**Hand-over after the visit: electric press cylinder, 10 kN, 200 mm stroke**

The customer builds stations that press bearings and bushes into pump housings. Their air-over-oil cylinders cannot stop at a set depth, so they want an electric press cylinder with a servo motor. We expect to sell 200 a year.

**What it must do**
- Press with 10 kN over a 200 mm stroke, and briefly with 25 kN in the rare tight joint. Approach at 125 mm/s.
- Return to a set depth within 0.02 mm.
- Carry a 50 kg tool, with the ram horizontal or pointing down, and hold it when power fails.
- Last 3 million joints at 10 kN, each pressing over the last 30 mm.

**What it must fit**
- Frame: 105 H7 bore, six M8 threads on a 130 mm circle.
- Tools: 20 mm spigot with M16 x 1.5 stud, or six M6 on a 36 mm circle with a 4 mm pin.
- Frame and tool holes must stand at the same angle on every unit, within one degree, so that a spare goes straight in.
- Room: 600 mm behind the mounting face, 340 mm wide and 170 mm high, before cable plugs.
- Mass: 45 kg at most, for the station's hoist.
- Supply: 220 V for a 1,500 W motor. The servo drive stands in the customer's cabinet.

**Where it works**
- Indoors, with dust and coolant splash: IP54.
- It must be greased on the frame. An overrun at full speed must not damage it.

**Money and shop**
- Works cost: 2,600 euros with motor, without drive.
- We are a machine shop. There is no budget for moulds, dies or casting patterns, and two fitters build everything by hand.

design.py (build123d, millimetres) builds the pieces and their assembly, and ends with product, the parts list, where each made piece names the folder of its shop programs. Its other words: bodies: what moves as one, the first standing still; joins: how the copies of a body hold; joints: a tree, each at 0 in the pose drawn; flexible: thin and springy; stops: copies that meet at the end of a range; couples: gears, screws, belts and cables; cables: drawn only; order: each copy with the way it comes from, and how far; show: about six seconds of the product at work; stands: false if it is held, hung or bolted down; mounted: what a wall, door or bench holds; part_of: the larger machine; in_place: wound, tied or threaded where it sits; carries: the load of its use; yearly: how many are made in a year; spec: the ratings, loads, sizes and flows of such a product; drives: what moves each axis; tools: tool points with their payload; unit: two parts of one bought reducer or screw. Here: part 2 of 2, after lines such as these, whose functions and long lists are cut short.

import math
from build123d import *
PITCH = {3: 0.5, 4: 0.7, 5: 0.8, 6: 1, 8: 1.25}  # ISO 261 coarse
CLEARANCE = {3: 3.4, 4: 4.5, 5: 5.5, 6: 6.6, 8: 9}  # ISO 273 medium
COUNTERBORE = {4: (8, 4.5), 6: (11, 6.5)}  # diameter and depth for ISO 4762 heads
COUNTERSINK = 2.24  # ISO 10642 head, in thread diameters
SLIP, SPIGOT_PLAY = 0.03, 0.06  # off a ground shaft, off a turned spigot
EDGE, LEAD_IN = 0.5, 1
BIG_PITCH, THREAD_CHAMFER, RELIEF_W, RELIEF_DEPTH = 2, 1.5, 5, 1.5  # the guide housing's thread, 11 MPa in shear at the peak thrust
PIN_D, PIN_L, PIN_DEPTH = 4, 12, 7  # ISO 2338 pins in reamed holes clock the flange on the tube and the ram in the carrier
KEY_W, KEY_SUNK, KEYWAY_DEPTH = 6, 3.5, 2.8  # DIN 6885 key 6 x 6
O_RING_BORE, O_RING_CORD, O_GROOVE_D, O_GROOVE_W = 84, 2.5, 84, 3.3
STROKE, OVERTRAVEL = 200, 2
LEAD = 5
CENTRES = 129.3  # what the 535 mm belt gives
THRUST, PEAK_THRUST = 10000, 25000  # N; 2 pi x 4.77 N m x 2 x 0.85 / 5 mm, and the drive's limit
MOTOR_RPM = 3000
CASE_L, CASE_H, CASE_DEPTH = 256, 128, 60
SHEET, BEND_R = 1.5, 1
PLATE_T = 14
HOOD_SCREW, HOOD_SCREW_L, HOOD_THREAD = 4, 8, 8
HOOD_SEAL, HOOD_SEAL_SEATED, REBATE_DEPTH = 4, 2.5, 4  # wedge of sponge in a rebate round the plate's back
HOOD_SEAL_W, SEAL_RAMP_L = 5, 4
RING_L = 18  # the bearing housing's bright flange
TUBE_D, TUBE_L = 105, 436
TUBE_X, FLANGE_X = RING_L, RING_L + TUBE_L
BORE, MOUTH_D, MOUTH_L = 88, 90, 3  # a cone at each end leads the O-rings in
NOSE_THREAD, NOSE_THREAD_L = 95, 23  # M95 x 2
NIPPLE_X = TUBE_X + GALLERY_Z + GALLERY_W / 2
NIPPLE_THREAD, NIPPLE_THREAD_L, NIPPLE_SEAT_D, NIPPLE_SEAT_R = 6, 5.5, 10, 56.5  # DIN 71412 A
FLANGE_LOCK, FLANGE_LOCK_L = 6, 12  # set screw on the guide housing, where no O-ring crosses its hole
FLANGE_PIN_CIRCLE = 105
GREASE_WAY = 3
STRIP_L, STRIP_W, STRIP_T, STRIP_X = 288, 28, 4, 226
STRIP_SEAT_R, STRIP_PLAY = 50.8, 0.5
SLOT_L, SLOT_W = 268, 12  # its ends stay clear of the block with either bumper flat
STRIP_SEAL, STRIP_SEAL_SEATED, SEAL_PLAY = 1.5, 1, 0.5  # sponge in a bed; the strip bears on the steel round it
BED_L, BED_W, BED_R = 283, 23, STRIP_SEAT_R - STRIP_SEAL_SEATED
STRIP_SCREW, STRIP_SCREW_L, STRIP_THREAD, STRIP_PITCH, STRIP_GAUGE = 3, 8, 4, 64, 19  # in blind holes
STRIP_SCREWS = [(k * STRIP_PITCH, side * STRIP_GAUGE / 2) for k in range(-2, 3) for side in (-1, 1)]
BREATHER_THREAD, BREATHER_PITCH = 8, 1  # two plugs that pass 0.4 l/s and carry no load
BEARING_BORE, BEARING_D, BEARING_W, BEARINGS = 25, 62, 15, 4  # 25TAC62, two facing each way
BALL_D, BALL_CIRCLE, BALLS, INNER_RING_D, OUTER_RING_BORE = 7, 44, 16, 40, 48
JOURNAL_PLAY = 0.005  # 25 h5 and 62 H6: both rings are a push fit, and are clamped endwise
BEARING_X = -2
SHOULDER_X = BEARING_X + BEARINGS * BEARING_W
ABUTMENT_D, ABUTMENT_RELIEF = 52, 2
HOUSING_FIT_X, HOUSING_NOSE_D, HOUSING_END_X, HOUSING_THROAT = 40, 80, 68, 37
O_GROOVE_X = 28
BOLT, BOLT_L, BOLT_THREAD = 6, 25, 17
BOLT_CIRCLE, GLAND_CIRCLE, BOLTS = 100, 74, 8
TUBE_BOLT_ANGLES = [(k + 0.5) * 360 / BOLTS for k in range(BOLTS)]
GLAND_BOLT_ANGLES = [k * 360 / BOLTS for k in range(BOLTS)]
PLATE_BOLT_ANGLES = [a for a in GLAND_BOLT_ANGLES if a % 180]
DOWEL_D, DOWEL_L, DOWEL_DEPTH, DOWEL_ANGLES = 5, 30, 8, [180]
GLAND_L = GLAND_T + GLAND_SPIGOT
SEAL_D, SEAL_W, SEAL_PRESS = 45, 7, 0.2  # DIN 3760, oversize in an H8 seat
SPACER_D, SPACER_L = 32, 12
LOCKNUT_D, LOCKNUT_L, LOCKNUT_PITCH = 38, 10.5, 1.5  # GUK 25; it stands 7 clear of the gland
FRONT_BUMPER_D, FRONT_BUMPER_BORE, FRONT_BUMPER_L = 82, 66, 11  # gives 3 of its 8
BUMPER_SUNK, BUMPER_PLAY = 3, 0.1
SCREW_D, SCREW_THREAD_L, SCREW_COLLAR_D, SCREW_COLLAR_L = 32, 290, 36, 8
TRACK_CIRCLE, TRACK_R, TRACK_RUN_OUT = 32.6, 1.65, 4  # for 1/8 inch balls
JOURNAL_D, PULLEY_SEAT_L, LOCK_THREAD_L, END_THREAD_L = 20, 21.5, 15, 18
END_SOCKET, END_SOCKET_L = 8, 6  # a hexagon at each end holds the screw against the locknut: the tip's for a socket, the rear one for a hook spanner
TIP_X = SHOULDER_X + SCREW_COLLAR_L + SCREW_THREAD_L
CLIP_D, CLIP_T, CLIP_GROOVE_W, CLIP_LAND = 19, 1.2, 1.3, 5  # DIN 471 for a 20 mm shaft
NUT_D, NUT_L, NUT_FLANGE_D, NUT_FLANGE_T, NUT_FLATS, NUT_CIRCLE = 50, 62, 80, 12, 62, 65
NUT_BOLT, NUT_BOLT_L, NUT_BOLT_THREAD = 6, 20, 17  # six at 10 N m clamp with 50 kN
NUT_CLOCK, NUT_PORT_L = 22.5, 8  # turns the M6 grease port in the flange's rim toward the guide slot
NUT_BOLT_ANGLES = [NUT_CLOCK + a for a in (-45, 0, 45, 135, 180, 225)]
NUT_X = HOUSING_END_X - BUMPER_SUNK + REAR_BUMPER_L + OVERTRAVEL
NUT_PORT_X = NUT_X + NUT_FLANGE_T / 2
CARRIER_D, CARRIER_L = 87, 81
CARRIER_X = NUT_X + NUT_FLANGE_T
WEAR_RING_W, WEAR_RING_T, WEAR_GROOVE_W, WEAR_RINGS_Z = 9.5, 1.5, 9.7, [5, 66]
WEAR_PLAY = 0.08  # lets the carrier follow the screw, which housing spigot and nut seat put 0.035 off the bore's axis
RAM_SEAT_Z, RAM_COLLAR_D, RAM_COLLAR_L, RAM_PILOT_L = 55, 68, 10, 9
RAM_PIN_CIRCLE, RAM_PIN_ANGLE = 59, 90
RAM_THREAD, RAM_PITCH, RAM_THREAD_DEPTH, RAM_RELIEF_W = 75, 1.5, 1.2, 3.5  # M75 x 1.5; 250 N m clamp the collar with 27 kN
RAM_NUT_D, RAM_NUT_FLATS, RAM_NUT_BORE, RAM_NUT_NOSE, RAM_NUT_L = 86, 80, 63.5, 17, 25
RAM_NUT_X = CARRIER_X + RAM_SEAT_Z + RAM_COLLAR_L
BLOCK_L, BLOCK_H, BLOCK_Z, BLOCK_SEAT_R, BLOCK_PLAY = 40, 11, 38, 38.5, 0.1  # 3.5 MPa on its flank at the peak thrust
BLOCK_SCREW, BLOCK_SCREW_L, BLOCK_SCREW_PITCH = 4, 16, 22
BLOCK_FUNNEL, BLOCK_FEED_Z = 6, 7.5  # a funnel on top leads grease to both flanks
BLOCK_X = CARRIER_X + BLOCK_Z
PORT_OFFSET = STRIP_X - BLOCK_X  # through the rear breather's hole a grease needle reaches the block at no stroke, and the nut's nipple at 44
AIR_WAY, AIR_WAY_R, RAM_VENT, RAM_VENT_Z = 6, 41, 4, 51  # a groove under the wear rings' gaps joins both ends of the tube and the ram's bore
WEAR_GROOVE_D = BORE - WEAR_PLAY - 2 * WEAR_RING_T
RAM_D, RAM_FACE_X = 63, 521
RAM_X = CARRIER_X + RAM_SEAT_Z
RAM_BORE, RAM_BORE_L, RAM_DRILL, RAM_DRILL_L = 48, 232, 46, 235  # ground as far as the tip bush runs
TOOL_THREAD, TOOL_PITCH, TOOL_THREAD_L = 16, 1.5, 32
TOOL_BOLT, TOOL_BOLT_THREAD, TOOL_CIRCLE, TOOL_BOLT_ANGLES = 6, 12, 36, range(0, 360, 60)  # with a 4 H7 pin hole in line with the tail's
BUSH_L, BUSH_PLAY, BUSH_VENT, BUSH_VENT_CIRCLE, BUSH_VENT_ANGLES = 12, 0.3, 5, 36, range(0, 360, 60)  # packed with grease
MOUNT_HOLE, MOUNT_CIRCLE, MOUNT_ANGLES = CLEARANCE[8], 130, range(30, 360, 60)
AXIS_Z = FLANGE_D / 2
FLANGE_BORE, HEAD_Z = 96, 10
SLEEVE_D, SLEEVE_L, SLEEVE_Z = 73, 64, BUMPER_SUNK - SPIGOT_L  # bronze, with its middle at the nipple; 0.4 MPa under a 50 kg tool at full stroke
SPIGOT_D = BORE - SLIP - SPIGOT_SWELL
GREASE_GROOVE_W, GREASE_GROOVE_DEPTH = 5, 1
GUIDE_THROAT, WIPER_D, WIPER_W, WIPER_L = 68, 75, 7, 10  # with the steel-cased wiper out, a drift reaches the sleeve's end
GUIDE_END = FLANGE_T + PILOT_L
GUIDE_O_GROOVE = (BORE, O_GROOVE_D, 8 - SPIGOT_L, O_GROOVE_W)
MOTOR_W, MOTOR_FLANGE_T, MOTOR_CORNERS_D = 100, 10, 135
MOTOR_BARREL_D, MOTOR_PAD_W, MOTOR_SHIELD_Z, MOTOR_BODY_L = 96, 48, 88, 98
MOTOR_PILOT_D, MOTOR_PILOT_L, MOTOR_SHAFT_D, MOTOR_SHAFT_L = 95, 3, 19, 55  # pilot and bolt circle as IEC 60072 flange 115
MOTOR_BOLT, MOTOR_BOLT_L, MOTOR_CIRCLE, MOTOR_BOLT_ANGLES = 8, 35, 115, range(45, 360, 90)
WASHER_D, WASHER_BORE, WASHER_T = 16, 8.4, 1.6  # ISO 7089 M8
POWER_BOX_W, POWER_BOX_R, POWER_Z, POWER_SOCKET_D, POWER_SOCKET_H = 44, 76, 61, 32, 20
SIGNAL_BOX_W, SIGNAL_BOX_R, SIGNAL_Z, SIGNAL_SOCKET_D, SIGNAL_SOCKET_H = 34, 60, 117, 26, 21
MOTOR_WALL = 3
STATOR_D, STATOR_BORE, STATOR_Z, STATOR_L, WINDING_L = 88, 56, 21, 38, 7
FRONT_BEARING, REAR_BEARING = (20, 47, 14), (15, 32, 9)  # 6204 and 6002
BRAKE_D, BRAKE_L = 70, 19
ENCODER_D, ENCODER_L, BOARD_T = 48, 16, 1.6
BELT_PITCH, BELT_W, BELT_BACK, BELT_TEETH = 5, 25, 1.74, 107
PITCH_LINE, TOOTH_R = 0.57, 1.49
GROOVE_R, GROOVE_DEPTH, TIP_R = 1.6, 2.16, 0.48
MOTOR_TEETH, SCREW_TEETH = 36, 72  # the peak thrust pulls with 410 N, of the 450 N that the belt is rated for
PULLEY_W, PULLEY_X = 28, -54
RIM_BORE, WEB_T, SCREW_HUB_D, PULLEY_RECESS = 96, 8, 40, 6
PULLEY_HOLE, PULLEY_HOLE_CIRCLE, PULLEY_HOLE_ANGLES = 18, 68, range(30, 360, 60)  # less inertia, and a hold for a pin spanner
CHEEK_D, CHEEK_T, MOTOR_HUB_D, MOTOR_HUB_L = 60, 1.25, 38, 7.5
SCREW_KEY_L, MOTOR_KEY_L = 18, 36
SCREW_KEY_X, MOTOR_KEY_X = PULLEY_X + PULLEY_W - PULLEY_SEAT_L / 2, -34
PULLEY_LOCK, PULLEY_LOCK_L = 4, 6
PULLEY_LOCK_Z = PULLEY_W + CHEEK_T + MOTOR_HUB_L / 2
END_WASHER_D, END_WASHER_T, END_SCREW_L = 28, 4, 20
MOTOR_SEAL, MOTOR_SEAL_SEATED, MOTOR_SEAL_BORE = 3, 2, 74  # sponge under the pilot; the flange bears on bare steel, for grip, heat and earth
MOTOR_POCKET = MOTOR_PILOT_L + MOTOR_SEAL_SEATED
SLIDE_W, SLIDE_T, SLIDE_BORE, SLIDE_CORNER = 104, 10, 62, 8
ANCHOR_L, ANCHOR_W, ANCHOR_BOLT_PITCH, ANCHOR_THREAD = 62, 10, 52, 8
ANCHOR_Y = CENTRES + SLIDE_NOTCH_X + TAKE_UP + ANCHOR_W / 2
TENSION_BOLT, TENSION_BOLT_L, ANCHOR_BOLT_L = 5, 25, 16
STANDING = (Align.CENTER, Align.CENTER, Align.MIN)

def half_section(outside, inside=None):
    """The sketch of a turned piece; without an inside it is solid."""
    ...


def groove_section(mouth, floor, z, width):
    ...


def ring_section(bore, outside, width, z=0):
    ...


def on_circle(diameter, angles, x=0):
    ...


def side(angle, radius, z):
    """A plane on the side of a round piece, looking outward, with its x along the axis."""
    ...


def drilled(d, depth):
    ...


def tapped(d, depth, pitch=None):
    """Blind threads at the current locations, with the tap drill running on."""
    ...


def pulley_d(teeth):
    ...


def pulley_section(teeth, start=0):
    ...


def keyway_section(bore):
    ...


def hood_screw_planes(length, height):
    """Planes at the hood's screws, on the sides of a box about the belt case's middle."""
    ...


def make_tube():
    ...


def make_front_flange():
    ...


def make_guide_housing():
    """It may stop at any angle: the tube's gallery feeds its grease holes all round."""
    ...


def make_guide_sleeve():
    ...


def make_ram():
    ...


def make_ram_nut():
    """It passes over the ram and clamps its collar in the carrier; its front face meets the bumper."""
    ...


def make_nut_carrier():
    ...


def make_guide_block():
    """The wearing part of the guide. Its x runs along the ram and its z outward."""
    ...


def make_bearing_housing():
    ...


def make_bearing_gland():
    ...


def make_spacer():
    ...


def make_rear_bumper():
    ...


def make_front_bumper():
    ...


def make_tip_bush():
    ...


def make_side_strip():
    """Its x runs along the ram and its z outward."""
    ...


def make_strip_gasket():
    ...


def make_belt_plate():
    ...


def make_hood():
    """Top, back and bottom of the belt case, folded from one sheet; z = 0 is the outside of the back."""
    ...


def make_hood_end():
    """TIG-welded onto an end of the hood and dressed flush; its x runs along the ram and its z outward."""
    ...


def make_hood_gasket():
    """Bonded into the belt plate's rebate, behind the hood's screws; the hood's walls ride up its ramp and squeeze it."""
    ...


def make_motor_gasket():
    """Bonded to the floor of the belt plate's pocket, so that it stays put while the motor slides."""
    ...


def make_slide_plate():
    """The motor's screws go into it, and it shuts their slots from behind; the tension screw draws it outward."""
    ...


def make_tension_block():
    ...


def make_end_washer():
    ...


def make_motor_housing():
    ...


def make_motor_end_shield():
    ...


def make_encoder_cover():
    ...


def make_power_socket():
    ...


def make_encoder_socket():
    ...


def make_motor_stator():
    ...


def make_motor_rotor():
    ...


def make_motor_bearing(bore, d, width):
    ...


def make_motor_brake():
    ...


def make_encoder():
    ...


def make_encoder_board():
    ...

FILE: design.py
# ---------------------------------------------------------------- Bought: screw, bearings, pulleys, belt, seals

def make_ball_screw():
    """Its z = 0 lies in the front face of the belt case."""
    shoulder, end = PULLEY_X + PULLEY_W, TIP_X + BUSH_L + CLIP_LAND
    seat, journal, tip, track = JOURNAL_D - 0.01, BEARING_BORE - JOURNAL_PLAY, JOURNAL_D - 0.08, SCREW_D - 0.1
    with BuildPart() as turn:
        with BuildLine():
            Helix(LEAD, LEAD, TRACK_CIRCLE / 2)
        with BuildSketch(Plane.XZ), Locations((TRACK_CIRCLE / 2, 0)):
            Circle(TRACK_R)
        sweep(is_frenet=True)
    with BuildPart() as screw:
        revolve(half_section([(seat, shoulder - PULLEY_SEAT_L, EDGE), (seat, shoulder), (journal, shoulder, EDGE), (journal, SHOULDER_X),
                              (SCREW_COLLAR_D, SHOULDER_X, EDGE), (SCREW_COLLAR_D, SHOULDER_X + SCREW_COLLAR_L, EDGE),
                              (track, SHOULDER_X + SCREW_COLLAR_L), (track, TIP_X, LEAD_IN), (tip, TIP_X), (tip, end, LEAD_IN)]), Axis.Z)
        revolve(groove_section(JOURNAL_D, CLIP_D, TIP_X + BUSH_L, CLIP_GROOVE_W), Axis.Z, mode=Mode.SUBTRACT)
        with BuildSketch(side(0, JOURNAL_D / 2 - KEY_SUNK, SCREW_KEY_X)):
            SlotOverall(SCREW_KEY_L, KEY_W)
        extrude(amount=KEY_W, mode=Mode.SUBTRACT)
        with Locations(Pos(0, 0, shoulder - PULLEY_SEAT_L) * Rot(180, 0, 0)):
            tapped(BOLT, END_THREAD_L)
        extrude(hexagon(END_SOCKET, shoulder - PULLEY_SEAT_L, 30), END_SOCKET_L, mode=Mode.SUBTRACT)
        extrude(hexagon(END_SOCKET, end), -END_SOCKET_L, mode=Mode.SUBTRACT)
        with Locations(*[(0, 0, z) for z in range(TIP_X - SCREW_THREAD_L + TRACK_RUN_OUT, TIP_X, LEAD)]):
            add(turn.part, mode=Mode.SUBTRACT)
    return screw.part


def make_ball_nut():
    with BuildPart() as nut:
        revolve(half_section([(NUT_FLANGE_D, 0, EDGE), (NUT_FLANGE_D, NUT_FLANGE_T, EDGE), (NUT_D - SLIP, NUT_FLANGE_T), (NUT_D - SLIP, NUT_L, LEAD_IN)],
                             [(SCREW_D, 0), (SCREW_D, NUT_L)]), Axis.Z)
        Box(2 * NUT_FLANGE_D, NUT_FLATS, NUT_L, rotation=(0, 0, NUT_CLOCK), align=STANDING, mode=Mode.INTERSECT)
        with Locations(*on_circle(NUT_CIRCLE, NUT_BOLT_ANGLES)), Locations(Rot(180, 0, 0)):
            drilled(CLEARANCE[NUT_BOLT], NUT_FLANGE_T)
            drilled(*COUNTERBORE[NUT_BOLT])
        with Locations(side(180, NUT_FLANGE_D / 2, NUT_FLANGE_T / 2)):
            drilled(NIPPLE_THREAD, NUT_PORT_L)
            drilled(GREASE_WAY, NUT_FLANGE_D / 2)
    return nut.part


def make_bearing_inner_ring():
    with BuildPart() as ring:
        revolve(half_section([(INNER_RING_D, 0), (INNER_RING_D, BEARING_W)], [(BEARING_BORE, 0, EDGE), (BEARING_BORE, BEARING_W, EDGE)]), Axis.Z)
        with Locations((0, 0, BEARING_W / 2)):
            Torus(BALL_CIRCLE / 2, BALL_D / 2 + SLIP, mode=Mode.SUBTRACT)
    return ring.part


def make_bearing_outer_ring():
    # Balls and shields are one with the ring, and the cage is left out
    with BuildPart() as ring:
        revolve(half_section([(BEARING_D, 0, LEAD_IN), (BEARING_D, BEARING_W, LEAD_IN)], [(OUTER_RING_BORE, 0), (OUTER_RING_BORE, BEARING_W)]), Axis.Z)
        with Locations((0, 0, BEARING_W / 2)), PolarLocations(BALL_CIRCLE / 2, BALLS):
            Sphere(BALL_D / 2)
        for z in (1, BEARING_W - 2.5):
            revolve(ring_section(INNER_RING_D + 0.1, OUTER_RING_BORE + 1, 1.5, z), Axis.Z)  # shields
    return ring.part


def make_locknut():
    # Its nylon locking ring is one with the nut
    with BuildPart() as nut:
        revolve(half_section([(LOCKNUT_D, 0, EDGE), (LOCKNUT_D, LOCKNUT_L, EDGE)], [(BEARING_BORE, 0), (BEARING_BORE, LOCKNUT_L)]), Axis.Z)
        with PolarLocations(LOCKNUT_D / 2, 4):
            Box(4, 5, LOCKNUT_L, align=STANDING, mode=Mode.SUBTRACT)
    return nut.part


def make_screw_pulley():
    with BuildPart() as pulley:
        extrude(pulley_section(SCREW_TEETH), PULLEY_W)
        Cylinder(RIM_BORE / 2, PULLEY_W, align=STANDING, mode=Mode.SUBTRACT)
        revolve(ring_section(SCREW_HUB_D, RIM_BORE, WEB_T, (PULLEY_W - WEB_T) / 2), Axis.Z)
        revolve(half_section([(SCREW_HUB_D, PULLEY_RECESS, EDGE), (SCREW_HUB_D, PULLEY_W, EDGE)],
                             [(JOURNAL_D, PULLEY_RECESS, EDGE), (JOURNAL_D, PULLEY_W, EDGE)]), Axis.Z)
        with Locations(*on_circle(PULLEY_HOLE_CIRCLE, PULLEY_HOLE_ANGLES)):
            Hole(PULLEY_HOLE / 2)
        extrude(keyway_section(JOURNAL_D), PULLEY_W, mode=Mode.SUBTRACT)
    return pulley.part


def make_motor_pulley():
    # Its two staked flanges are flat and one with it
    face, end = PULLEY_W + CHEEK_T, PULLEY_W + CHEEK_T + MOTOR_HUB_L
    with BuildPart() as pulley:
        extrude(pulley_section(MOTOR_TEETH, BELT_TEETH % 2 * 180 / MOTOR_TEETH), PULLEY_W)
        with Locations((0, 0, -CHEEK_T), (0, 0, PULLEY_W)):
            Cylinder(CHEEK_D / 2, CHEEK_T, align=STANDING)
        revolve(half_section([(MOTOR_HUB_D, face), (MOTOR_HUB_D, end, EDGE)]), Axis.Z)
        revolve(half_section([(MOTOR_SHAFT_D, -CHEEK_T), (MOTOR_SHAFT_D, end - EDGE), (MOTOR_SHAFT_D + 2 * EDGE, end)]), Axis.Z, mode=Mode.SUBTRACT)
        extrude(keyway_section(MOTOR_SHAFT_D), end, both=True, mode=Mode.SUBTRACT)
        with Locations(side(0, MOTOR_HUB_D / 2, PULLEY_LOCK_Z)):
            drilled(PULLEY_LOCK, MOTOR_HUB_D / 2)
    return pulley.part


def make_belt():
    big, small = pulley_d(SCREW_TEETH) / 2, pulley_d(MOTOR_TEETH) / 2
    leave = math.acos((big - small) / CENTRES)  # where the strands leave both pulleys
    normal, along = Vector(math.cos(leave), math.sin(leave)), Vector(math.sin(leave), -math.cos(leave))
    wrap, strand = (big + PITCH_LINE) * (math.pi - leave), CENTRES * math.sin(leave)
    sunk = GROOVE_DEPTH - GROOVE_R
    teeth = []
    for k in range(BELT_TEETH // 2 + 1):
        run = k * BELT_PITCH
        if run <= wrap:
            teeth += on_circle(2 * (big - sunk), [180 - k * 360 / SCREW_TEETH])
        elif run < wrap + strand:
            teeth.append(tuple(normal * (big - sunk) + along * (run - wrap))[:2])
        else:
            teeth += on_circle(2 * (small - sunk), [(BELT_TEETH / 2 - k) * 360 / MOTOR_TEETH], CENTRES)
    with BuildPart() as belt:
        with BuildSketch():
            for back, mode in ((BELT_BACK, Mode.ADD), (0, Mode.SUBTRACT)):
                a, b = normal * (big + back), Vector(CENTRES, 0) + normal * (small + back)
                with BuildLine():
                    ThreePointArc(a, (-big - back, 0), (a.X, -a.Y))
                    Line((a.X, -a.Y), (b.X, -b.Y))
                    ThreePointArc((b.X, -b.Y), (CENTRES + small + back, 0), b)
                    Line(b, a)
                make_face(mode=mode)
            with Locations(*teeth, *[(x, -y) for x, y in teeth[1:(BELT_TEETH + 1) // 2]]):
                Circle(TOOTH_R)
        extrude(amount=BELT_W)
    return belt.part


def make_wear_ring():
    with BuildPart() as ring:
        revolve(ring_section(WEAR_GROOVE_D, BORE - WEAR_PLAY, WEAR_RING_W), Axis.Z)
        with Locations((BORE / 2, 0, 0)):
            Box(4 * WEAR_RING_T, AIR_WAY, WEAR_RING_W, align=STANDING, mode=Mode.SUBTRACT)  # the gap between the strip's ends
    return ring.part


def make_wiper():
    # Steel case and lip are one piece
    with BuildPart() as wiper:
        revolve(half_section([(WIPER_D + SEAL_PRESS, 0, EDGE), (WIPER_D + SEAL_PRESS, WIPER_W), (RAM_D + 5, WIPER_W), (RAM_D + 1, WIPER_L)],
                             [(RAM_D + 2, 0), (RAM_D + 2, WIPER_W - 1), (RAM_D - 0.4, WIPER_L - 1), (RAM_D - 0.4, WIPER_L)]), Axis.Z)
    return wiper.part


def make_shaft_seal():
    # Steel insert, spring and rubber are one piece
    with BuildPart() as seal:
        revolve(half_section([(SEAL_D + SEAL_PRESS, 0, EDGE), (SEAL_D + SEAL_PRESS, SEAL_W)],
                             [(SPACER_D + 2, 0), (SPACER_D + 2, 3), (SPACER_D - 0.4, 5), (SPACER_D + 2, SEAL_W)]), Axis.Z)
        revolve(ring_section(SPACER_D + 5, SEAL_D - 4, SEAL_W, 2), Axis.Z, mode=Mode.SUBTRACT)
    return seal.part


def make_o_ring():
    with BuildPart() as ring:
        Torus((O_RING_BORE + O_RING_CORD) / 2, O_RING_CORD / 2)
    return ring.part


# ---------------------------------------------------------------- Bought: small parts

def hexagon(flats, z, rotation=0):
    with BuildSketch(Plane.XY.offset(z)) as socket:
        RegularPolygon(flats / 2, 6, major_radius=False, rotation=rotation)
    return socket.sketch


def make_cap_screw(d, length):
    head, key = {4: (7, 3), 5: (8.5, 4), 6: (10, 5), 8: (13, 6)}[d]  # ISO 4762
    with BuildPart() as screw:
        revolve(half_section([(d, -length, EDGE), (d, 0), (head, 0), (head, d, d / 10)]), Axis.Z)
        extrude(hexagon(key, d), -0.55 * d, mode=Mode.SUBTRACT)
    return screw.part


def make_button_screw(d, length):
    head, key = {4: (7.6, 2.5), 6: (10.5, 4)}[d]  # ISO 7380
    height = 0.55 * d
    with BuildPart() as screw:
        revolve(half_section([(d, -length, d / 10), (d, 0), (head, 0), (head, height)]), Axis.Z)
        fillet(screw.edges().group_by(Axis.Z)[-1], 0.85 * height)
        extrude(hexagon(key, height), -0.6 * height, mode=Mode.SUBTRACT)
    return screw.part


def make_strip_screw():
    head = COUNTERSINK * STRIP_SCREW
    with BuildPart() as screw:
        revolve(half_section([(STRIP_SCREW, -STRIP_SCREW_L, 0.3), (STRIP_SCREW, (STRIP_SCREW - head) / 2), (head, 0)]), Axis.Z)
        extrude(hexagon(2, 0), -1.3, mode=Mode.SUBTRACT)
    return screw.part


def make_set_screw(d, length):
    with BuildPart() as screw:
        revolve(half_section([(d, -length, d / 10), (d, 0)]), Axis.Z)
        extrude(hexagon(d / 2, 0), -0.4 * min(length, 2 * d), mode=Mode.SUBTRACT)
    return screw.part


def make_washer():
    with BuildPart() as washer:
        revolve(ring_section(WASHER_BORE, WASHER_D, WASHER_T), Axis.Z)
    return washer.part


def make_dowel(d, length):
    with BuildPart() as dowel:
        revolve(half_section([(d, 0, d / 10), (d, length, d / 10)]), Axis.Z)
    return dowel.part


def make_key(length):
    with BuildPart() as key:
        with BuildSketch():
            SlotOverall(length, KEY_W)
        extrude(amount=KEY_W)
    return key.part


def make_circlip():
    with BuildPart() as clip:
        with BuildSketch():
            with Locations((-0.5, 0)):
                Circle(CLIP_D / 2 + 2.1)
            lugs = on_circle(CLIP_D + 4, [-15, 15])
            with Locations(*lugs):
                Circle(2.2)
                Circle(1, mode=Mode.SUBTRACT)
            Circle(CLIP_D / 2, mode=Mode.SUBTRACT)
            Rectangle(CLIP_D, 2, align=(Align.MIN, Align.CENTER), mode=Mode.SUBTRACT)
        extrude(amount=CLIP_T)
    return clip.part


def make_grease_nipple():
    # Without its check ball
    with BuildPart() as nipple:
        revolve(half_section([(NIPPLE_THREAD, -NIPPLE_THREAD_L, EDGE), (NIPPLE_THREAD, 3), (4.5, 4), (4.5, 7)]), Axis.Z)
        extrude(hexagon(7, 0), 3)
        with Locations((0, 0, 7.5)):
            Sphere(3.25)
        Hole(1)
    return nipple.part


def make_funnel_nipple():
    # Without its check ball
    with BuildPart() as nipple:
        revolve(half_section([(NIPPLE_THREAD, -NIPPLE_THREAD_L, EDGE), (NIPPLE_THREAD, 0)]), Axis.Z)
        extrude(hexagon(7, 0), 3)
        with Locations((0, 0, 3)):
            CounterSinkHole(1, 3, counter_sink_angle=120)
    return nipple.part


def make_breather():
    with BuildPart() as breather:
        revolve(half_section([(BREATHER_THREAD, -STRIP_T, EDGE), (BREATHER_THREAD, 0), (11, 0), (11, 1.5, EDGE)]), Axis.Z)
        extrude(hexagon(4, 1.5), -4, mode=Mode.SUBTRACT)
    return breather.part


# ---------------------------------------------------------------- Assembly

def at(x, y=0, z=0):
    """A place x along the ram and y, z off its axis, with the piece's z pointing forward."""
    return Pos(x, y, AXIS_Z + z) * Plane.YZ.location


def from_rear(x, y=0, z=0):
    return at(x, y, z) * Rot(180, 0, 0)


def beside(angle, radius, x, y=0):
    return at(0, y) * side(angle, radius, x).location


if __name__ == "__main__":
    bolt = make_cap_screw(BOLT, BOLT_L)
    nut_bolt = make_cap_screw(NUT_BOLT, NUT_BOLT_L)
    motor_bolt = make_cap_screw(MOTOR_BOLT, MOTOR_BOLT_L)
    anchor_bolt = make_cap_screw(TENSION_BOLT, ANCHOR_BOLT_L)
    block_screw = make_cap_screw(BLOCK_SCREW, BLOCK_SCREW_L)
    hood_screw = make_button_screw(HOOD_SCREW, HOOD_SCREW_L)
    strip_screw, washer, o_ring, wear_ring = make_strip_screw(), make_washer(), make_o_ring(), make_wear_ring()
    inner_ring, outer_ring = make_bearing_inner_ring(), make_bearing_outer_ring()
    hood_end, pin, breather = make_hood_end(), make_dowel(PIN_D, PIN_L), make_breather()
    strip_face = beside(180, STRIP_SEAT_R + STRIP_T, STRIP_X)

    # Gaskets, O-rings and lips keep their free shape, and so reach into what squeezes them
    assembly = Compound(children=[
        at(TUBE_X) * make_tube(),  # Tube-1
        at(FLANGE_X) * make_front_flange(),  # Front flange-1
        *[at(FLANGE_X - PIN_L / 2, *p) * pin for p in on_circle(FLANGE_PIN_CIRCLE, DOWEL_ANGLES)],  # Flange pin
        at(FLANGE_X) * make_guide_housing(),  # Guide housing-1
        at(FLANGE_X + SLEEVE_Z) * make_guide_sleeve(),  # Guide sleeve-1
        at(FLANGE_X + GUIDE_END - WIPER_W) * make_wiper(),  # Wiper-1
        at(FLANGE_X + SLEEVE_Z - FRONT_BUMPER_L) * make_front_bumper(),  # Front bumper-1
        at(O_GROOVE_X + O_GROOVE_W / 2) * o_ring,  # O-ring-1
        at(FLANGE_X + GUIDE_O_GROOVE[2] + O_GROOVE_W / 2) * o_ring,  # O-ring-2
        beside(270, SPIGOT_D / 2 + FLANGE_LOCK_L, NIPPLE_X) * make_set_screw(FLANGE_LOCK, FLANGE_LOCK_L),  # Flange set screw-1
        beside(180, NIPPLE_SEAT_R, NIPPLE_X) * make_grease_nipple(),  # Grease nipple-1
        beside(180, BED_R - (STRIP_SEAL - STRIP_SEAL_SEATED) / 2, STRIP_X) * make_strip_gasket(),  # Strip gasket-1
        beside(180, STRIP_SEAT_R, STRIP_X) * make_side_strip(),  # Side strip-1
        *[strip_face * Pos(x, y) * strip_screw for x, y in STRIP_SCREWS],  # Strip screw
        *[strip_face * Pos(way * PORT_OFFSET, 0) * breather for way in (-1, 1)],  # Breather

        at(0) * make_bearing_housing(),  # Bearing housing-1
        at(HOUSING_END_X - BUMPER_SUNK) * make_rear_bumper(),  # Rear bumper-1
        *[at((RING_L - DOWEL_L) / 2, *p) * make_dowel(DOWEL_D, DOWEL_L) for p in on_circle(BOLT_CIRCLE, DOWEL_ANGLES)],  # Dowel
        *[from_rear(COUNTERBORE[BOLT][1], *p) * bolt for p in on_circle(BOLT_CIRCLE, TUBE_BOLT_ANGLES)],  # Housing screw
        *[at(BEARING_X + k * BEARING_W) * outer_ring for k in range(BEARINGS)],  # Bearing outer ring
        *[at(BEARING_X + k * BEARING_W) * inner_ring for k in range(BEARINGS)],  # Bearing inner ring
        at(BEARING_X - GLAND_L) * make_bearing_gland(),  # Bearing gland-1
        at(BEARING_X - ABUTMENT_RELIEF - SEAL_W) * make_shaft_seal(),  # Shaft seal-1
        *[from_rear(BEARING_X - GLAND_L, *p) * bolt for p in on_circle(GLAND_CIRCLE, GLAND_BOLT_ANGLES)],  # Gland screw

        at(0) * make_ball_screw(),  # Ball screw-1
        at(BEARING_X - SPACER_L) * make_spacer(),  # Spacer-1
        at(BEARING_X - SPACER_L - LOCKNUT_L) * make_locknut(),  # Locknut-1
        at(TIP_X) * make_tip_bush(),  # Tip bush-1
        at(TIP_X + BUSH_L + CLIP_GROOVE_W - CLIP_T) * make_circlip(),  # Circlip-1
        beside(0, JOURNAL_D / 2 - KEY_SUNK, SCREW_KEY_X) * make_key(SCREW_KEY_L),  # Screw key-1
        at(PULLEY_X) * make_screw_pulley(),  # Screw pulley-1
        at(PULLEY_X + PULLEY_RECESS - END_WASHER_T) * make_end_washer(),  # End washer-1
        from_rear(PULLEY_X + PULLEY_RECESS - END_WASHER_T) * make_button_screw(BOLT, END_SCREW_L),  # End screw-1

        at(NUT_X) * make_ball_nut(),  # Ball nut-1
        beside(180, NUT_FLANGE_D / 2, NUT_PORT_X) * make_funnel_nipple(),  # Funnel nipple-1
        *[from_rear(NUT_X + COUNTERBORE[NUT_BOLT][1], *p) * nut_bolt for p in on_circle(NUT_CIRCLE, NUT_BOLT_ANGLES)],  # Carrier screw
        at(CARRIER_X) * make_nut_carrier(),  # Nut carrier-1
        *[at(CARRIER_X + z + (WEAR_GROOVE_W - WEAR_RING_W) / 2) * wear_ring for z in WEAR_RINGS_Z],  # Wear ring
        beside(180, BLOCK_SEAT_R, BLOCK_X) * make_guide_block(),  # Guide block-1
        *[beside(180, BLOCK_SEAT_R + BLOCK_H - COUNTERBORE[BLOCK_SCREW][1], BLOCK_X + way * BLOCK_SCREW_PITCH / 2) * block_screw for way in (-1, 1)],  # Block screw
        at(RAM_X) * make_ram(),  # Ram-1
        *[at(RAM_X - PIN_L / 2, *p) * pin for p in on_circle(RAM_PIN_CIRCLE, [RAM_PIN_ANGLE])],  # Ram pin
        at(RAM_NUT_X) * make_ram_nut(),  # Ram nut-1

        at(0) * make_belt_plate(),  # Belt plate-1
        *[from_rear(-PLATE_T, *p) * bolt for p in on_circle(BOLT_CIRCLE, PLATE_BOLT_ANGLES)],  # Plate screw
        at(REBATE_DEPTH - PLATE_T - HOOD_SEAL_W, CENTRES / 2) * make_hood_gasket(),  # Hood gasket-1
        at(-CASE_DEPTH, CENTRES / 2) * make_hood(),  # Hood-1
        *[beside(angle, CASE_L / 2 - SHEET, -CASE_DEPTH, CENTRES / 2) * hood_end for angle in (180, 0)],  # Hood end
        *[at(0) * plane.location * hood_screw for plane in hood_screw_planes(CASE_L, CASE_H)],  # Hood screw
        at(-PLATE_T - SLIDE_T, CENTRES) * make_slide_plate(),  # Slide plate-1
        at(-PLATE_T - SLIDE_T, ANCHOR_Y) * make_tension_block(),  # Tension block-1
        *[from_rear(-PLATE_T - SLIDE_T, ANCHOR_Y, way * ANCHOR_BOLT_PITCH / 2) * anchor_bolt for way in (-1, 1)],  # Anchor screw
        beside(0, ANCHOR_W / 2, -PLATE_T - SLIDE_T / 2, ANCHOR_Y) * make_cap_screw(TENSION_BOLT, TENSION_BOLT_L),  # Tension screw-1
        at(PULLEY_X + (PULLEY_W - BELT_W) / 2) * make_belt(),  # Belt-1

        at(-MOTOR_POCKET - (MOTOR_SEAL - MOTOR_SEAL_SEATED) / 2, CENTRES) * make_motor_gasket(),  # Motor gasket-1
        at(0, CENTRES) * make_motor_housing(),  # Motor housing-1
        at(STATOR_Z, CENTRES) * make_motor_stator(),  # Motor stator-1
        at(0, CENTRES) * make_motor_rotor(),  # Motor rotor-1
        at(0, CENTRES) * make_motor_bearing(*FRONT_BEARING),  # Motor front bearing-1
        at(MOTOR_SHIELD_Z, CENTRES) * make_motor_bearing(*REAR_BEARING),  # Motor rear bearing-1
        at(MOTOR_SHIELD_Z - BRAKE_L, CENTRES) * make_motor_brake(),  # Motor brake-1
        at(MOTOR_SHIELD_Z, CENTRES) * make_motor_end_shield(),  # Motor end shield-1
        at(MOTOR_BODY_L, CENTRES) * make_encoder(),  # Encoder-1
        at(MOTOR_BODY_L + ENCODER_L, CENTRES) * make_encoder_board(),  # Encoder board-1
        at(MOTOR_BODY_L, CENTRES) * make_encoder_cover(),  # Encoder cover-1
        beside(0, POWER_BOX_R, POWER_Z, CENTRES) * make_power_socket(),  # Power socket-1
        beside(0, SIGNAL_BOX_R, SIGNAL_Z, CENTRES) * make_encoder_socket(),  # Encoder socket-1
        *[at(MOTOR_FLANGE_T, *p) * washer for p in on_circle(MOTOR_CIRCLE, MOTOR_BOLT_ANGLES, CENTRES)],  # Washer
        *[at(MOTOR_FLANGE_T + WASHER_T, *p) * motor_bolt for p in on_circle(MOTOR_CIRCLE, MOTOR_BOLT_ANGLES, CENTRES)],  # Motor screw
        beside(0, MOTOR_SHAFT_D / 2 - KEY_SUNK, MOTOR_KEY_X, CENTRES) * make_key(MOTOR_KEY_L),  # Motor key-1
        at(PULLEY_X, CENTRES) * make_motor_pulley(),  # Motor pulley-1
        beside(0, MOTOR_SHAFT_D / 2 - KEY_SUNK + KEY_W + PULLEY_LOCK_L, PULLEY_X + PULLEY_LOCK_Z, CENTRES) * make_set_screw(PULLEY_LOCK, PULLEY_LOCK_L),  # Pulley set screw-1
    ])


# ---------------------------------------------------------------- Product

def copies(name, last, first=1):
    return [f"{name}-{k}" for k in range(first, last + 1)]


def thread(male, d, pitch, z0, z1):
    return {"male": male, "d": d, "pitch": pitch, "from": [0, 0, z0], "to": [0, 0, z1]}


def put(names, way, travel):
    return {"put": [names] if isinstance(names, str) else names, "from": way, "travel": travel}


def lead(d, colour, *points):
    """A lead inside the motor, through points given along its axis, outward from it and upward."""
    return {"d": d, "finish": f"{colour} plastic", "through": [["frame", [x, CENTRES + y, AXIS_Z + z], NEAR] for x, y, z in points]}


FRONT, REAR, NEAR, FAR, ABOVE, BELOW = [1, 0, 0], [-1, 0, 0], [0, -1, 0], [0, 1, 0], [0, 0, 1], [0, 0, -1]
BLUE, BLACK = "#009cf0 paint", "#1c1c22 paint"
MOTOR = "AC servo motor, 100 frame, 220 V 1500 W, 4.77 N m, 3000 rpm, with holding brake and batteryless multi-turn absolute encoder"
BALL_SCREW = "ground ball screw 32 x 5, C5, with machined ends and preloaded nut with counterbored flange, 30 kN"
THRUST_BEARING = "angular-contact ball bearing 25TAC62, 60 degrees, 25 x 62 x 15"
MOTOR_PARTS = {"Motor housing": ("aluminium", BLACK, 900), "Motor stator": ("steel", "copper", 1500), "Motor rotor": ("steel", "steel", 1000),
               "Motor front bearing": ("steel", "steel", 105), "Motor rear bearing": ("steel", "steel", 30), "Motor brake": ("steel", "zinc steel", 520),
               "Motor end shield": ("aluminium", BLACK, 200), "Encoder": ("aluminium", "aluminium", 40), "Encoder board": ("FR4", "green plastic", 10),
               "Encoder cover": ("aluminium", BLACK, 160), "Power socket": ("aluminium", BLACK, 50), "Encoder socket": ("aluminium", BLACK, 35)}
SCREW_END_X = PULLEY_X + PULLEY_W - PULLEY_SEAT_L
POWER_PINS_R, WINDING_Z = POWER_BOX_R - MOTOR_WALL, STATOR_Z + STATOR_L + WINDING_L / 2

product = {
    "name": "Servo press cylinder with folded-back motor, 10 kN, 200 mm stroke",
    "yearly": 200,
    "pieces": {
        "Tube": {"folder": "tube", "material": "steel C45", "finish": BLUE,
                 "threads": [thread(False, NOSE_THREAD, BIG_PITCH, TUBE_L, TUBE_L - NOSE_THREAD_L)]},
        "Front flange": {"folder": "front_flange", "material": "steel C45", "finish": "steel"},
        "Guide housing": {"folder": "guide_housing", "material": "steel C45", "finish": "steel",
                          "threads": [thread(True, NOSE_THREAD, BIG_PITCH, -NOSE_THREAD_L, HEAD_Z - RELIEF_W)]},
        "Guide sleeve": {"folder": "guide_sleeve", "material": "phosphor bronze", "finish": "bronze"},
        "Ram": {"folder": "ram", "material": "alloy steel 42CrMo4", "finish": "chrome"},
        "Ram nut": {"folder": "ram_nut", "material": "steel C45", "finish": "blackened steel",
                    "threads": [thread(True, RAM_THREAD, RAM_PITCH, 0, RAM_NUT_NOSE - RAM_RELIEF_W)]},
        "Nut carrier": {"folder": "nut_carrier", "material": "steel C45", "finish": "steel",
                        "threads": [thread(False, RAM_THREAD, RAM_PITCH, CARRIER_L, RAM_SEAT_Z + RAM_PILOT_L + RAM_RELIEF_W)]},
        "Guide block": {"folder": "guide_block", "material": "phosphor bronze", "finish": "bronze"},
        "Bearing housing": {"folder": "bearing_housing", "material": "steel C45", "finish": "steel"},
        "Bearing gland": {"folder": "bearing_gland", "material": "steel C45", "finish": "blackened steel"},
        "Spacer": {"folder": "spacer", "material": "bearing steel 100Cr6", "finish": "steel"},
        "Rear bumper": {"folder": "rear_bumper", "material": "TPU", "finish": "#b5482e plastic"},  # both bumpers are cast polyurethane, 95 Shore A
        "Front bumper": {"folder": "front_bumper", "material": "TPU", "finish": "#b5482e plastic"},
        "Tip bush": {"folder": "tip_bush", "material": "acetal (POM)", "finish": "white plastic"},
        "Side strip": {"folder": "side_strip", "material": "mild steel S235", "finish": "steel"},
        "Strip gasket": {"folder": "strip_gasket", "material": "foam", "finish": "black rubber"},  # all three gaskets are closed-cell nitrile sponge
        "Belt plate": {"folder": "belt_plate", "material": "mild steel S235", "finish": BLUE},
        "Hood": {"folder": "hood", "material": "steel DC01", "finish": BLUE},
        "Hood end": {"folder": "hood_end", "material": "steel DC01", "finish": BLUE},
        "Hood gasket": {"folder": "hood_gasket", "material": "foam", "finish": "black rubber"},
        "Motor gasket": {"folder": "motor_gasket", "material": "foam", "finish": "black rubber"},
        "Slide plate": {"folder": "slide_plate", "material": "mild steel S235", "finish": "zinc steel"},
        "Tension block": {"folder": "tension_block", "material": "mild steel S235", "finish": "zinc steel"},
        "End washer": {"folder": "end_washer", "material": "steel C45", "finish": "blackened steel"},

        **{name: {"bought": MOTOR, "material": material, "finish": finish, "grams": grams} for name, (material, finish, grams) in MOTOR_PARTS.items()},
        "Ball screw": {"bought": BALL_SCREW, "material": "steel", "finish": "steel", "grams": 2200,
                       "threads": [thread(True, BEARING_BORE, LOCKNUT_PITCH, PULLEY_X + PULLEY_W, PULLEY_X + PULLEY_W + LOCK_THREAD_L),
                                   thread(False, BOLT, PITCH[BOLT], SCREW_END_X + END_SOCKET_L, SCREW_END_X + END_THREAD_L)]},
        "Ball nut": {"bought": BALL_SCREW, "material": "steel", "finish": "steel", "grams": 750,
                     "threads": [{"male": False, "d": NIPPLE_THREAD, "pitch": PITCH[NIPPLE_THREAD],
                                  "from": [-NUT_FLANGE_D / 2, 0, NUT_FLANGE_T / 2], "to": [NUT_PORT_L - NUT_FLANGE_D / 2, 0, NUT_FLANGE_T / 2]}]},
        "Bearing outer ring": {"bought": THRUST_BEARING, "material": "steel", "finish": "steel", "grams": 170},
        "Bearing inner ring": {"bought": THRUST_BEARING, "material": "steel", "finish": "steel", "grams": 80},
        "Locknut": {"bought": "self-locking slotted locknut GUK M25 x 1.5", "material": "steel", "finish": "zinc steel", "grams": 45,
                    "threads": [thread(False, BEARING_BORE, LOCKNUT_PITCH, 0, LOCKNUT_L)]},
        "Belt": {"bought": "toothed belt HTD 535-5M-25", "material": "rubber CR", "finish": "black rubber", "grams": 54},
        "Screw pulley": {"bought": "timing pulley HTD 72-5M-25, webbed, bored 20 H7 with keyway", "material": "aluminium", "finish": "aluminium", "grams": 350},

        "Motor pulley": {"bought": "timing pulley HTD 36-5M-25, flanged, bored 19 H7 with keyway and M4 hole", "material": "aluminium", "finish": "aluminium", "grams": 190,
                         "threads": [{"male": False, "d": PULLEY_LOCK, "pitch": PITCH[PULLEY_LOCK],
                                      "from": [MOTOR_HUB_D / 2, 0, PULLEY_LOCK_Z], "to": [MOTOR_SHAFT_D / 2 + KEYWAY_DEPTH, 0, PULLEY_LOCK_Z]}]},
        "Wear ring": {"bought": "guide strip, filled PTFE, 9.5 x 1.5, cut from the roll", "material": "PTFE", "finish": "#d9d0a8 plastic", "grams": 11, "flexible": True},
        "Wiper": {"bought": "rod wiper 63 x 75 x 7/10, nitrile in a steel case, press-in", "material": "rubber NBR", "finish": "black rubber", "grams": 25},
        "Shaft seal": {"bought": "radial shaft seal DIN 3760 A 32 x 45 x 7", "material": "rubber NBR", "finish": "black rubber", "grams": 10},
        "O-ring": {"bought": f"ORING {O_RING_BORE}x{O_RING_CORD}", "material": "rubber NBR"},
        "Circlip": {"bought": "circlip DIN 471 20 x 1.2", "material": "spring steel", "finish": "blackened steel", "grams": 1.3, "flexible": True},
        "Screw key": {"bought": "parallel key DIN 6885 A 6 x 6 x 18", "material": "steel", "finish": "steel", "grams": 5},
        "Motor key": {"bought": "parallel key DIN 6885 A 6 x 6 x 36", "material": "steel", "finish": "steel", "grams": 10},
        "Grease nipple": {"bought": "grease nipple DIN 71412 A M6", "material": "steel", "finish": "zinc steel", "grams": 3,
                          "threads": [thread(True, NIPPLE_THREAD, PITCH[NIPPLE_THREAD], 0, -NIPPLE_THREAD_L)]},
        "Funnel nipple": {"bought": "funnel grease nipple DIN 3405 A M6", "material": "steel", "finish": "zinc steel", "grams": 1.8,
                          "threads": [thread(True, NIPPLE_THREAD, PITCH[NIPPLE_THREAD], 0, -NIPPLE_THREAD_L)]},
        "Breather": {"bought": "low-head sintered breather M8 x 1", "material": "sintered stainless steel", "finish": "steel", "grams": 2,
                     "threads": [thread(True, BREATHER_THREAD, BREATHER_PITCH, 0, -STRIP_T)]},
        "Dowel": {"bought": f"ISO2338 {DOWEL_D}x{DOWEL_L}"},
        "Flange pin": {"bought": f"ISO2338 {PIN_D}x{PIN_L}"},
        "Ram pin": {"bought": f"ISO2338 {PIN_D}x{PIN_L}"},
        "Housing screw": {"bought": f"ISO4762 M{BOLT}x{BOLT_L}"},
        "Gland screw": {"bought": f"ISO4762 M{BOLT}x{BOLT_L}"},
        "Plate screw": {"bought": f"ISO4762 M{BOLT}x{BOLT_L}"},
        "Carrier screw": {"bought": f"ISO4762 M{NUT_BOLT}x{NUT_BOLT_L}"},
        "Block screw": {"bought": f"ISO4762 M{BLOCK_SCREW}x{BLOCK_SCREW_L}"},
        "Anchor screw": {"bought": f"ISO4762 M{TENSION_BOLT}x{ANCHOR_BOLT_L}"},
        "Tension screw": {"bought": f"ISO4762 M{TENSION_BOLT}x{TENSION_BOLT_L}"},
        "Motor screw": {"bought": f"ISO4762 M{MOTOR_BOLT}x{MOTOR_BOLT_L}", "finish": "blackened steel"},
        "Washer": {"bought": f"ISO7089 M{MOTOR_BOLT}", "finish": "blackened steel"},
        "Hood screw": {"bought": f"ISO7380 M{HOOD_SCREW}x{HOOD_SCREW_L}", "finish": "zinc steel"},
        "End screw": {"bought": f"ISO7380 M{BOLT}x{END_SCREW_L}"},
        "Strip screw": {"bought": f"ISO10642 M{STRIP_SCREW}x{STRIP_SCREW_L}", "finish": "zinc steel"},
        "Flange set screw": {"bought": f"ISO4026 M{FLANGE_LOCK}x{FLANGE_LOCK_L}"},
        "Pulley set screw": {"bought": f"ISO4026 M{PULLEY_LOCK}x{PULLEY_LOCK_L}"},
    },
    "bodies": {
        "frame": ["Tube-1"],
        "ram": ["Ram-1", "Ram pin-1", "Ram nut-1", "Nut carrier-1", "Ball nut-1", "Funnel nipple-1", "Guide block-1", *copies("Carrier screw", 6),
                *copies("Wear ring", 2), *copies("Block screw", 2)],
        # The tip bush floats on its journal and may stand still with the ram
        "screw": ["Ball screw-1", *copies("Bearing inner ring", BEARINGS), "Spacer-1", "Locknut-1", "Tip bush-1", "Circlip-1", "Screw key-1",
                  "Screw pulley-1", "End washer-1", "End screw-1"],
        "rotor": ["Motor rotor-1", "Motor key-1", "Motor pulley-1", "Pulley set screw-1"],
    },
    # Beyond these joins, the ram nut and every screw, set screw and nipple have medium-strength threadlocker, and a non-setting sealant lies
    # on both faces of the bearing housing's rim and under the slide plate
    "joins": [
        ["Guide sleeve-1", "Guide housing-1", "press"], ["Wiper-1", "Guide housing-1", "press"], ["Shaft seal-1", "Bearing gland-1", "press"],
        ["Front bumper-1", "Guide housing-1", "snap"], ["Rear bumper-1", "Bearing housing-1", "snap"],
        ["Hood gasket-1", "Belt plate-1", "glue"], ["Motor gasket-1", "Belt plate-1", "glue"],
        ["Hood end-1", "Hood-1", "weld"], ["Hood end-2", "Hood-1", "weld"],
    ],
    "joints": [
        {"name": "ram", "type": "slide", "on": "frame", "moves": "ram", "at": [NIPPLE_X, 0, AXIS_Z], "axis": FRONT, "range": [-OVERTRAVEL, STROKE + OVERTRAVEL]},
        {"name": "screw", "type": "hinge", "on": "frame", "moves": "screw", "at": [(BEARING_X + SHOULDER_X) / 2, 0, AXIS_Z], "axis": FRONT},
        {"name": "motor", "type": "hinge", "on": "frame", "moves": "rotor", "at": [STATOR_Z, CENTRES, AXIS_Z], "axis": FRONT},
    ],
    "stops": [{"joint": "ram", "at": -OVERTRAVEL, "between": ["Ball nut-1", "Rear bumper-1"]},
              {"joint": "ram", "at": STROKE + OVERTRAVEL, "between": ["Ram nut-1", "Front bumper-1"]}],
    "couples": [{"follows": "screw", "drive": "ram", "ratio": -360 / LEAD, "between": ["Ball screw-1", "Ball nut-1"], "unit": True},
                {"follows": "motor", "drive": "screw", "ratio": SCREW_TEETH / MOTOR_TEETH, "between": ["Motor pulley-1", "Screw pulley-1"], "belt": "Belt-1"}],
    "drives": [{"joint": "ram", "by": ["Motor stator-1", "Motor rotor-1"], "rated": THRUST, "peak": PEAK_THRUST,
                "speed": MOTOR_RPM / 60 * MOTOR_TEETH / SCREW_TEETH * LEAD, "brake": True}],
    "tools": [{"on": "Ram-1", "at": [RAM_FACE_X, 0, AXIS_Z], "payload_kg": 50}],
    "carries": [{"on": ["Ram-1"], "newtons": THRUST, "way": REAR}],
    # The servo drive, with its breaker, overload trip and restart lock, stands in a cabinet of its own; the wiring ends at the motor's two keyed sockets.
    # Motor: the drive's U, V, W and earth, 220 V, 8.2 A rated and 25 A peak; power socket, four leads of 1.5 mm2 to the winding and the stator pack.
    # Brake: the drive's safe brake output, 24 V DC, 0.7 A; power socket, two leads of 0.5 mm2. It closes by springs without current.
    # Encoder: the drive's feedback input, 5 V DC, 0.2 A, and serial data; encoder socket, one shielded lead to the board's header.
    # Stop button and guard: at the cabinet, on the drive's safe torque off, which also drops the brake.
    # Home and travel limits: the encoder keeps count of its 80 turns without power. The drive cuts its torque and drops the brake 1 mm past either end of travel. After a belt change the ram creeps onto the rear bumper at 1 kN for a new zero.
    # Force: the drive limits it by current. To measure it, the station bolts a load cell to the ram's face and wires that to the cabinet.
    "cables": [
        *[lead(2.6, colour, (POWER_Z, POWER_PINS_R, z), (WINDING_Z, STATOR_D / 2 - MOTOR_WALL, z)) for colour, z in (("red", -5), ("white", 0), ("black", 5))],
        lead(2.6, "green", (POWER_Z - 8, POWER_PINS_R, 0), (POWER_Z - 10, STATOR_D / 2, 0)),
        *[lead(1.6, "yellow", (POWER_Z + 8, POWER_PINS_R, z), (MOTOR_SHIELD_Z - BRAKE_L / 2, BRAKE_D / 2, z)) for z in (-2, 2)],
        lead(4, "grey", (SIGNAL_Z, SIGNAL_BOX_R - MOTOR_WALL, 0), (MOTOR_BODY_L + ENCODER_L + BOARD_T + 2.5, ENCODER_D / 2 - 5, 0)),
    ],
    # Ram nut (250 N m), guide housing (400 N m) and locknut (40 N m) are screwed home at the end of their straight moves
    # The bearings go into their housing by the outer rings, then onto the journal by the spacer, with the screw's bare tip on a stop.
    # The locknut is tightened before the gland's screws go in, and the run-out is checked on the bench. A key in the carrier's pocket holds against the ram nut.
    # With the motor pushed inward, the belt is looped over the motor pulley's flange. The screw pulley then slides into the belt and onto its key,
    # which the screw's rear hexagon turns into line; for a belt change that pulley comes off first.
    # The motor's screws take 15 N m once each strand has 230 N: the slack one keeps 25 N at the peak thrust, and the motor's shaft bears 450 N.
    # Screws are of class 8.8 or better. The gland's take 5 N m; a pin spanner in the keyed pulley holds against the end screw.
    "order": [
        {"group": "housing", "steps": [
            {"put": ["Bearing housing-1"]}, put("Dowel-1", REAR, 40), put("Rear bumper-1", FRONT, 15), put("O-ring-1", FRONT, 60),
            *[put([f"Bearing outer ring-{k}", f"Bearing inner ring-{k}"], REAR, 80) for k in range(BEARINGS, 0, -1)]]},
        {"group": "gland", "steps": [{"put": ["Bearing gland-1"]}, put("Shaft seal-1", FRONT, 20)]},
        {"group": "spindle", "steps": [
            {"put": ["Ball screw-1", "Ball nut-1"]}, put("Funnel nipple-1", NEAR, 20),
            put("Nut carrier-1", FRONT, 300), put(copies("Carrier screw", 6), REAR, 160),
            put("@housing", REAR, 140), put("Spacer-1", REAR, 60), put("@gland", REAR, 60),
            put("Locknut-1", REAR, 50), put(copies("Gland screw", BOLTS), REAR, 70),
            put("Ram pin-1", FRONT, 250), put("Tip bush-1", FRONT, 30), put("Circlip-1", FRONT, 15),
            put("Ram-1", FRONT, 250), put("Ram nut-1", FRONT, 380),
            {"put": copies("Wear ring", 2), "in_place": "wound"}]},
        {"group": "guide", "steps": [
            {"put": ["Guide housing-1"]}, put("Guide sleeve-1", REAR, 85), put("Wiper-1", FRONT, 15), put("Front bumper-1", REAR, 15),
            put("O-ring-2", REAR, 30)]},
        {"group": "motor", "steps": [
            {"put": [f"{name}-1" for name in MOTOR_PARTS]}, put("Motor key-1", FAR, 20),
            put("Motor pulley-1", REAR, 50), put("Pulley set screw-1", FAR, 25)]},
        {"group": "hood", "steps": [{"put": ["Hood-1"]}, put("Hood end-1", NEAR, 20), put("Hood end-2", FAR, 20)]},
        {"group": "strip", "steps": [{"put": ["Side strip-1"]}, put(copies("Breather", 2), NEAR, 20)]},
        {"put": ["Tube-1"]},
        put("@spindle", REAR, 520), put(copies("Housing screw", BOLTS), REAR, 90),
        put("Guide block-1", NEAR, 30), put(copies("Block screw", 2), NEAR, 40),
        put("Flange pin-1", FRONT, 85), put("Front flange-1", FRONT, 85), put("@guide", FRONT, 150),
        put("Flange set screw-1", BELOW, 25), put("Grease nipple-1", NEAR, 20),
        put("Belt plate-1", REAR, 60), put(copies("Plate screw", 6), REAR, 70),
        put("Tension block-1", REAR, 40), put(copies("Anchor screw", 2), REAR, 45),
        put("Screw key-1", FAR, 20),
        put("Motor gasket-1", FRONT, 20), put("@motor", FRONT, 80), put("Slide plate-1", REAR, 55),
        put(copies("Washer", 4), FRONT, 130), put(copies("Motor screw", 4), FRONT, 165),
        {"put": ["Belt-1"], "in_place": "wound"}, put("Screw pulley-1", REAR, 40), put("End washer-1", REAR, 20), put("End screw-1", REAR, 30),
        put("Tension screw-1", FAR, 40),
        put("Hood gasket-1", REAR, 55), put("@hood", REAR, 75),
        put(copies("Hood screw", 4), ABOVE, 20), put(copies("Hood screw", 8, 5), BELOW, 20),
        put(copies("Hood screw", 10, 9), FAR, 20), put(copies("Hood screw", 12, 11), NEAR, 20),
        put("Strip gasket-1", NEAR, 20), put("@strip", NEAR, 20), put(copies("Strip screw", 10), NEAR, 25),
    ],
    "show": [{"move": {"ram": 170}, "seconds": 1.6, "steady": True}, {"move": {"ram": 180}, "seconds": 0.6},
             {"move": {"ram": STROKE}, "seconds": 1.4, "steady": True}, {"move": {"ram": STROKE}, "seconds": 0.5},
             {"move": {"ram": 0}, "seconds": 2, "steady": True}],
    "stands": False,
    "mounted": ["Front flange-1"],
    "part_of": "servo press station",
    "spec": {"grams": 37200, "volts": 220, "watts": 1500, "ip": 54,
             "mates": [["Front flange-1", f"PCD {MOUNT_CIRCLE}"], ["Ram-1", f"M{TOOL_THREAD}x{TOOL_PITCH}"], ["Ram-1", f"PCD {TOOL_CIRCLE}"]],
             "flows": [{"of": "grease", "in": [NIPPLE_X, -NIPPLE_SEAT_R - 9, AXIS_Z], "out": [NIPPLE_X, -(RAM_D + GREASE_GROOVE_DEPTH) / 2, AXIS_Z]},
                       {"of": "grease", "in": [NUT_PORT_X, -NUT_FLANGE_D / 2 - 2, AXIS_Z], "out": [NUT_PORT_X, -SCREW_D / 2 - 1, AXIS_Z]},
                       {"of": "grease", "in": [BLOCK_X, -BED_R, AXIS_Z], "out": [BLOCK_X, -BLOCK_SEAT_R - BLOCK_FEED_Z, AXIS_Z + SLOT_W / 2 - 1]},
                       {"of": "air", "in": [STRIP_X + PORT_OFFSET, -BED_R, AXIS_Z], "out": [RAM_X + RAM_BORE_L, 0, AXIS_Z]}],
             "loads": [{"on": "Ram-1", "newtons": THRUST, "way": REAR, "at": [RAM_FACE_X, 0, AXIS_Z]}]},
}
